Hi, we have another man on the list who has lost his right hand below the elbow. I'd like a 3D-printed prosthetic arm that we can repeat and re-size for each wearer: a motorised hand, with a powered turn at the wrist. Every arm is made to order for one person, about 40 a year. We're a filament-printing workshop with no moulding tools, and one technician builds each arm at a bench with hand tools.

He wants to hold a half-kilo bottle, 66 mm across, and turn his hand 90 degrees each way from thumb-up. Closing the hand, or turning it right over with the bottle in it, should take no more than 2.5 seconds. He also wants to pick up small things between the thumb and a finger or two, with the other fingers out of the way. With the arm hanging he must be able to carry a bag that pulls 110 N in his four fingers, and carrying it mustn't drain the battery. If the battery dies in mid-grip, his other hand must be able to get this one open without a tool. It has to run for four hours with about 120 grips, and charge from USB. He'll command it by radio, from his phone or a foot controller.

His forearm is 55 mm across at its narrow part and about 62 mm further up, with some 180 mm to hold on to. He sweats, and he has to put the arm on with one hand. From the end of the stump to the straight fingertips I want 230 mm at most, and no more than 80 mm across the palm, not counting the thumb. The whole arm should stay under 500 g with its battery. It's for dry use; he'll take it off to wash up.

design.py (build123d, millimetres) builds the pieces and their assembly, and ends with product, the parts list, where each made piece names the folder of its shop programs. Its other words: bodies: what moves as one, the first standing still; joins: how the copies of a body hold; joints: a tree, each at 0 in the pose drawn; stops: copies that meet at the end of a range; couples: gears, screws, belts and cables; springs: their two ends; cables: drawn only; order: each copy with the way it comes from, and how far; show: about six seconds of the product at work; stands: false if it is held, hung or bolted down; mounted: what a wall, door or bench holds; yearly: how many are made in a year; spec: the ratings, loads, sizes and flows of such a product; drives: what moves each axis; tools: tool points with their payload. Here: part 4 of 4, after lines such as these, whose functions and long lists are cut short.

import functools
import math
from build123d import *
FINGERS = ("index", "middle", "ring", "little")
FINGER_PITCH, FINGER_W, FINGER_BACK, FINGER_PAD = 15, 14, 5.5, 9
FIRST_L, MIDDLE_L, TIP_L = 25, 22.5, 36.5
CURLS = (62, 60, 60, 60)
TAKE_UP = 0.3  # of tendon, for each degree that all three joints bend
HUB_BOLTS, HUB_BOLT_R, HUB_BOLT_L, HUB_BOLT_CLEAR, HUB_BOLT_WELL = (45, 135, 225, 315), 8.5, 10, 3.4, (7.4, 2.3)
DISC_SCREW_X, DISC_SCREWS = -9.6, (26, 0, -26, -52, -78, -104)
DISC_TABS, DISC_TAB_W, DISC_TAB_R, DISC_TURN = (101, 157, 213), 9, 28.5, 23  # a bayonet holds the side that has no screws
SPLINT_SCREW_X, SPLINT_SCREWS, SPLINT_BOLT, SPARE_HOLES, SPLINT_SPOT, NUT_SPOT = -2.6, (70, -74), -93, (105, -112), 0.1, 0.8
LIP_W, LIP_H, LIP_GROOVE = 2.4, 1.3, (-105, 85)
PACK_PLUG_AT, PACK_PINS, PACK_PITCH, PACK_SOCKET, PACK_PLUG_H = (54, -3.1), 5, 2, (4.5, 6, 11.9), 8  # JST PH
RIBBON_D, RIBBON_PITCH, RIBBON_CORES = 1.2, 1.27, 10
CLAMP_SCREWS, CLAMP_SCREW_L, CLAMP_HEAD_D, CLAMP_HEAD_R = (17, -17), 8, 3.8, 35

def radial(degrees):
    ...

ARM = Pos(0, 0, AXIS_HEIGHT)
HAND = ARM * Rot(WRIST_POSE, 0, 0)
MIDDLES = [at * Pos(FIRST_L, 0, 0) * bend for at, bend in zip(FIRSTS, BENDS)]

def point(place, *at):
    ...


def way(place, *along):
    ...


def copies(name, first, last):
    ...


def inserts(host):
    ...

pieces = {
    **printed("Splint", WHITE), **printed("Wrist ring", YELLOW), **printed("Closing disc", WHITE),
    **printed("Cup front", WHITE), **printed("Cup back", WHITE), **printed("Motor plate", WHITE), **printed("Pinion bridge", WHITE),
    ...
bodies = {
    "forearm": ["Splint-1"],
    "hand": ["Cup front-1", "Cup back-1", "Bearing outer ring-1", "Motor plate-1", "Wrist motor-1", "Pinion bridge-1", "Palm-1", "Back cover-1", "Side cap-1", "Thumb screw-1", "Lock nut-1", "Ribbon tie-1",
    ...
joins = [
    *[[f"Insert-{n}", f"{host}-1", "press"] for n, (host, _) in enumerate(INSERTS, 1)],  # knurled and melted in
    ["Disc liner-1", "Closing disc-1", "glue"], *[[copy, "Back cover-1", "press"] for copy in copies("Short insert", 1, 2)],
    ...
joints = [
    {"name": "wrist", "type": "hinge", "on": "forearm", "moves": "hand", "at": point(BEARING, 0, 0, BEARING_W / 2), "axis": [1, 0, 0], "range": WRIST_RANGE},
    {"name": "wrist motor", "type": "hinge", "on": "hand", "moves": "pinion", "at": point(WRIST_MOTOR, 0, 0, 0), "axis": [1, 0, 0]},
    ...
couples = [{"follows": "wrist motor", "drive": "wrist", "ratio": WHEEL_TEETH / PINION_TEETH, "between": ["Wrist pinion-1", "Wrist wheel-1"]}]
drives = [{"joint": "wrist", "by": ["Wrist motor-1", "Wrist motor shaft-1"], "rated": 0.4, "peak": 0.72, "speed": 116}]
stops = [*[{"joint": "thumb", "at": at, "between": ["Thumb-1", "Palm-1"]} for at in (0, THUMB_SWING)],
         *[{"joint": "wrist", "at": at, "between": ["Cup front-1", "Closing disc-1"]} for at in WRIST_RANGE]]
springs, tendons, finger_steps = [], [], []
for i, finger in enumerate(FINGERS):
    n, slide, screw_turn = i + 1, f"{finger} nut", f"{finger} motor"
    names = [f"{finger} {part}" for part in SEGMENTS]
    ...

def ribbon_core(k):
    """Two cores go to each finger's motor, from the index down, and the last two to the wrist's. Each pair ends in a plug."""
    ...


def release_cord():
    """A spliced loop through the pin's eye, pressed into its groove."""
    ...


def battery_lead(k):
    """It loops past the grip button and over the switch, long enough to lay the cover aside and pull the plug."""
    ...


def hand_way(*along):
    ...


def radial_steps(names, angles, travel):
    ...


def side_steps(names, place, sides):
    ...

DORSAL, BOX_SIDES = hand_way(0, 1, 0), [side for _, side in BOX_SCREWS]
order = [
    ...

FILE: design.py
    {"group": "hand", "steps": [
        {"put": ["Cup front-1"]},
        {"put": inserts("Cup front"), "from": DORSAL, "travel": 10},
        {"put": ["@wrist drive"], "from": DORSAL, "travel": 35},
        {"put": ["Cup back-1"], "from": DORSAL, "travel": 40},
        {"put": copies("Long screw", 1, 2), "from": DORSAL, "travel": 30},
        {"put": ["@disc"], "from": [1, 0, 0], "travel": 15},
        *[{"put": copies(name, 1, len(HUB_BOLTS)), "from": [1, 0, 0], "travel": 15} for name in ("Hub washer", "Hub bolt")],
        {"put": ["Motor plug-5"], "from": hand_way(0, 0, -1), "travel": 10},
        {"put": ["@palm"], "from": [-1, 0, 0], "travel": 32},
        {"put": copies("Cup nut", 1, 2), "from": hand_way(0, -1, 0), "travel": 10},
        {"put": copies("Cup bolt", 1, 2), "from": DORSAL, "travel": 50},
        {"put": copies("Motor plug", 1, 4), "from": DORSAL, "travel": 15},
        {"put": ["Ribbon tie-1"], "in_place": "tied"},
        {"put": ["@back"], "from": DORSAL, "travel": 35},  # once the tendons are threaded
        {"put": copies("Screw", 4, 5), "from": DORSAL, "travel": 15},
        *side_steps(copies("Screw", 6, 7), HAND, (1, -1)),
        {"put": ["Wrist ring-1"], "turn": {"at": point(ARM, 0, 0, 0), "axis": [1, 0, 0], "angle": -DISC_TURN}, "from": [1, 0, 0], "travel": 15},
        *radial_steps(copies("Sunk screw", 1, 6), DISC_SCREWS, 10)]},
    {"group": "board", "steps": [{"put": ["Control board-1"]}, {"put": ["Ribbon socket-1", "USB socket-1", "Battery socket-1"], "from": [0, 1, 0], "travel": 8},
                                 {"put": ["Main switch-1", "Switch lever-1"], "from": [0, 1, 0], "travel": 8}]},
    {"group": "box", "steps": [
        {"put": ["Box base-1"]},
        {"put": inserts("Box base")[:2], "from": [0, -1, 0], "travel": 10},
        {"put": inserts("Box base")[2:6], "from": [0, 1, 0], "travel": 10},
        *side_steps(inserts("Box base")[6:], ARM, BOX_SIDES),
        {"put": ["@board"], "from": [0, 1, 0], "travel": 15},
        {"put": copies("Board screw", 1, 4), "from": [0, 1, 0], "travel": 15}]},
    {"group": "cover", "steps": [{"put": ["Box cover-1"]}, *[{"put": [copy], "from": [0, -1, 0], "travel": 25} for copy in ("Battery tape-1", "Battery-1", "Battery guard-1")]]},
    {"put": ["Splint-1"]},
    {"put": ["@hand"], "from": [round(-v, 4) for v in radial(sum(LIP_GROOVE) / 2 + 2)], "travel": 40},  # in at the splint's open side, onto the lip
    {"put": ["Splint nut-1"], "from": [round(-v, 4) for v in radial(SPLINT_BOLT)], "travel": 8},
    *radial_steps(["Splint bolt-1"], [SPLINT_BOLT], 12),
    *radial_steps(copies("Splint screw", 1, 2), SPLINT_SCREWS, 12),
    {"put": ["Disc liner-1"], "from": [1, 0, 0], "travel": 10},
    {"put": ["@box"], "from": [0, 1, 0], "travel": 20},
    {"put": copies("Sunk screw", 7, 8), "from": [0, -1, 0], "travel": 12},
    {"put": ["Battery plug-1"], "from": [0, 1, 0], "travel": 10},
    {"put": ["@cover"], "from": [0, 1, 0], "travel": 25},
    *side_steps(copies("Screw", 8, 10), ARM, BOX_SIDES),
    {"put": ["Ribbon plug-1"], "from": [-1, 0, 0], "travel": 12},
    {"put": ["Ribbon clamp-1"], "from": way(ARM * Rot(0, 0, -20), -1, 0, 0), "travel": 12},  # its cheeks go under the plug
    *radial_steps(copies("Clamp screw", 1, 2), CLAMP_SCREWS, 12),
    *[step for where in ("Front", "Rear") for step in ({"put": [f"{where} loop-1"], "from": [0, 0, 1], "travel": 20}, {"put": [f"{where} strap-1", f"{where} hook tab-1"], "in_place": "threaded"})],
]


def fingers_at(*bends):
    return {f"{finger} nut": round(TAKE_UP * (bend - curl), 2) for finger, bend, curl in zip(FINGERS, bends, CURLS)}


product = {
    "name": "Printed prosthetic arm",
    "yearly": 40,
    "pieces": pieces,
    "bodies": bodies,
    "joins": joins,
    "joints": joints,
    "stops": stops,
    "couples": couples,
    "springs": springs,
    "drives": drives,
    "tools": [{"on": "Palm-1", "at": point(HAND, -135, -53, 0), "payload_kg": 0.5}],  # the middle of a 66 mm bottle between fingers and thumb
    # Rails: pack 7.4 V, 9 A, on two leads each way -> 4 A fuse -> transistor, which the main switch opens and which cuts every drive -> motor rail, pulses of 3.8 A with all five at their limits;
    #   motor rail -> step-down converter -> 3.3 V, 0.5 A for the radio module; USB 5 V, 0.5 A -> two-cell charger, 0.27 A, behind the fuse, which watches the pack's thermistor on the fifth lead.
    # A TVS array right behind the USB socket clamps both data lines and the 5 V to ground.
    # Finger motors: one DRV8833 bridge each, pulsed to 6 V and limited to 0.8 A, on ribbon cores 1 to 8 from the index down. A rise of current ends each move:
    #   on the object, or at 0.3 A on the open buffer, from which a part stroke is timed. The screws then hold, and the bridges sleep.
    # Wrist motor: a fifth bridge, limited to 0.6 A, on cores 9 and 10; it finds its ends on the stop peg. Each bridge's shunt goes to an analogue input, and so does the pack's voltage.
    # Commands come by radio from the wearer's foot controller or phone. The grip button on the board closes and opens the hand, and turns the wrist while it is held.
    # A lamp beside the USB socket shows charging, and one beside the button a low pack: under 7.0 V the hand only opens, and with no power the release pin opens it.
    # There are no brakes or encoders.
    "cables": [*tendons, release_cord(), *map(ribbon_core, range(RIBBON_CORES)), *map(battery_lead, range(PACK_PINS))],
    "order": order,
    "show": [{"move": {**fingers_at(0, 0, 0, 0), "wrist": -75}, "seconds": 1.6},
             {"move": {"thumb": 85}, "seconds": 0.6},
             {"move": fingers_at(52, 50, 55, 65), "seconds": 1.7},
             {"move": {"wrist": 30}, "seconds": 1},
             {"move": {**fingers_at(20, 20, 55, 65), "thumb": 0}, "seconds": 0.8},
             {"move": {**fingers_at(*CURLS), "wrist": 0}, "seconds": 1.1}],
    "stands": False,
    "mounted": ["Splint-1"],  # strapped to the wearer's forearm
    "spec": {"grams": 420, "volts": 7.4, "run_hours": 4,
             # A bag's handle pulls with 110 N in the crook of the four fingers
             "loads": [{"on": f"Middle segment-{n}", "newtons": 27.5, "way": [-1, 0, 0], "at": point(at, MIDDLE_L / 2, -FINGER_PAD, 0)} for n, at in enumerate(MIDDLES, 1)]},
}
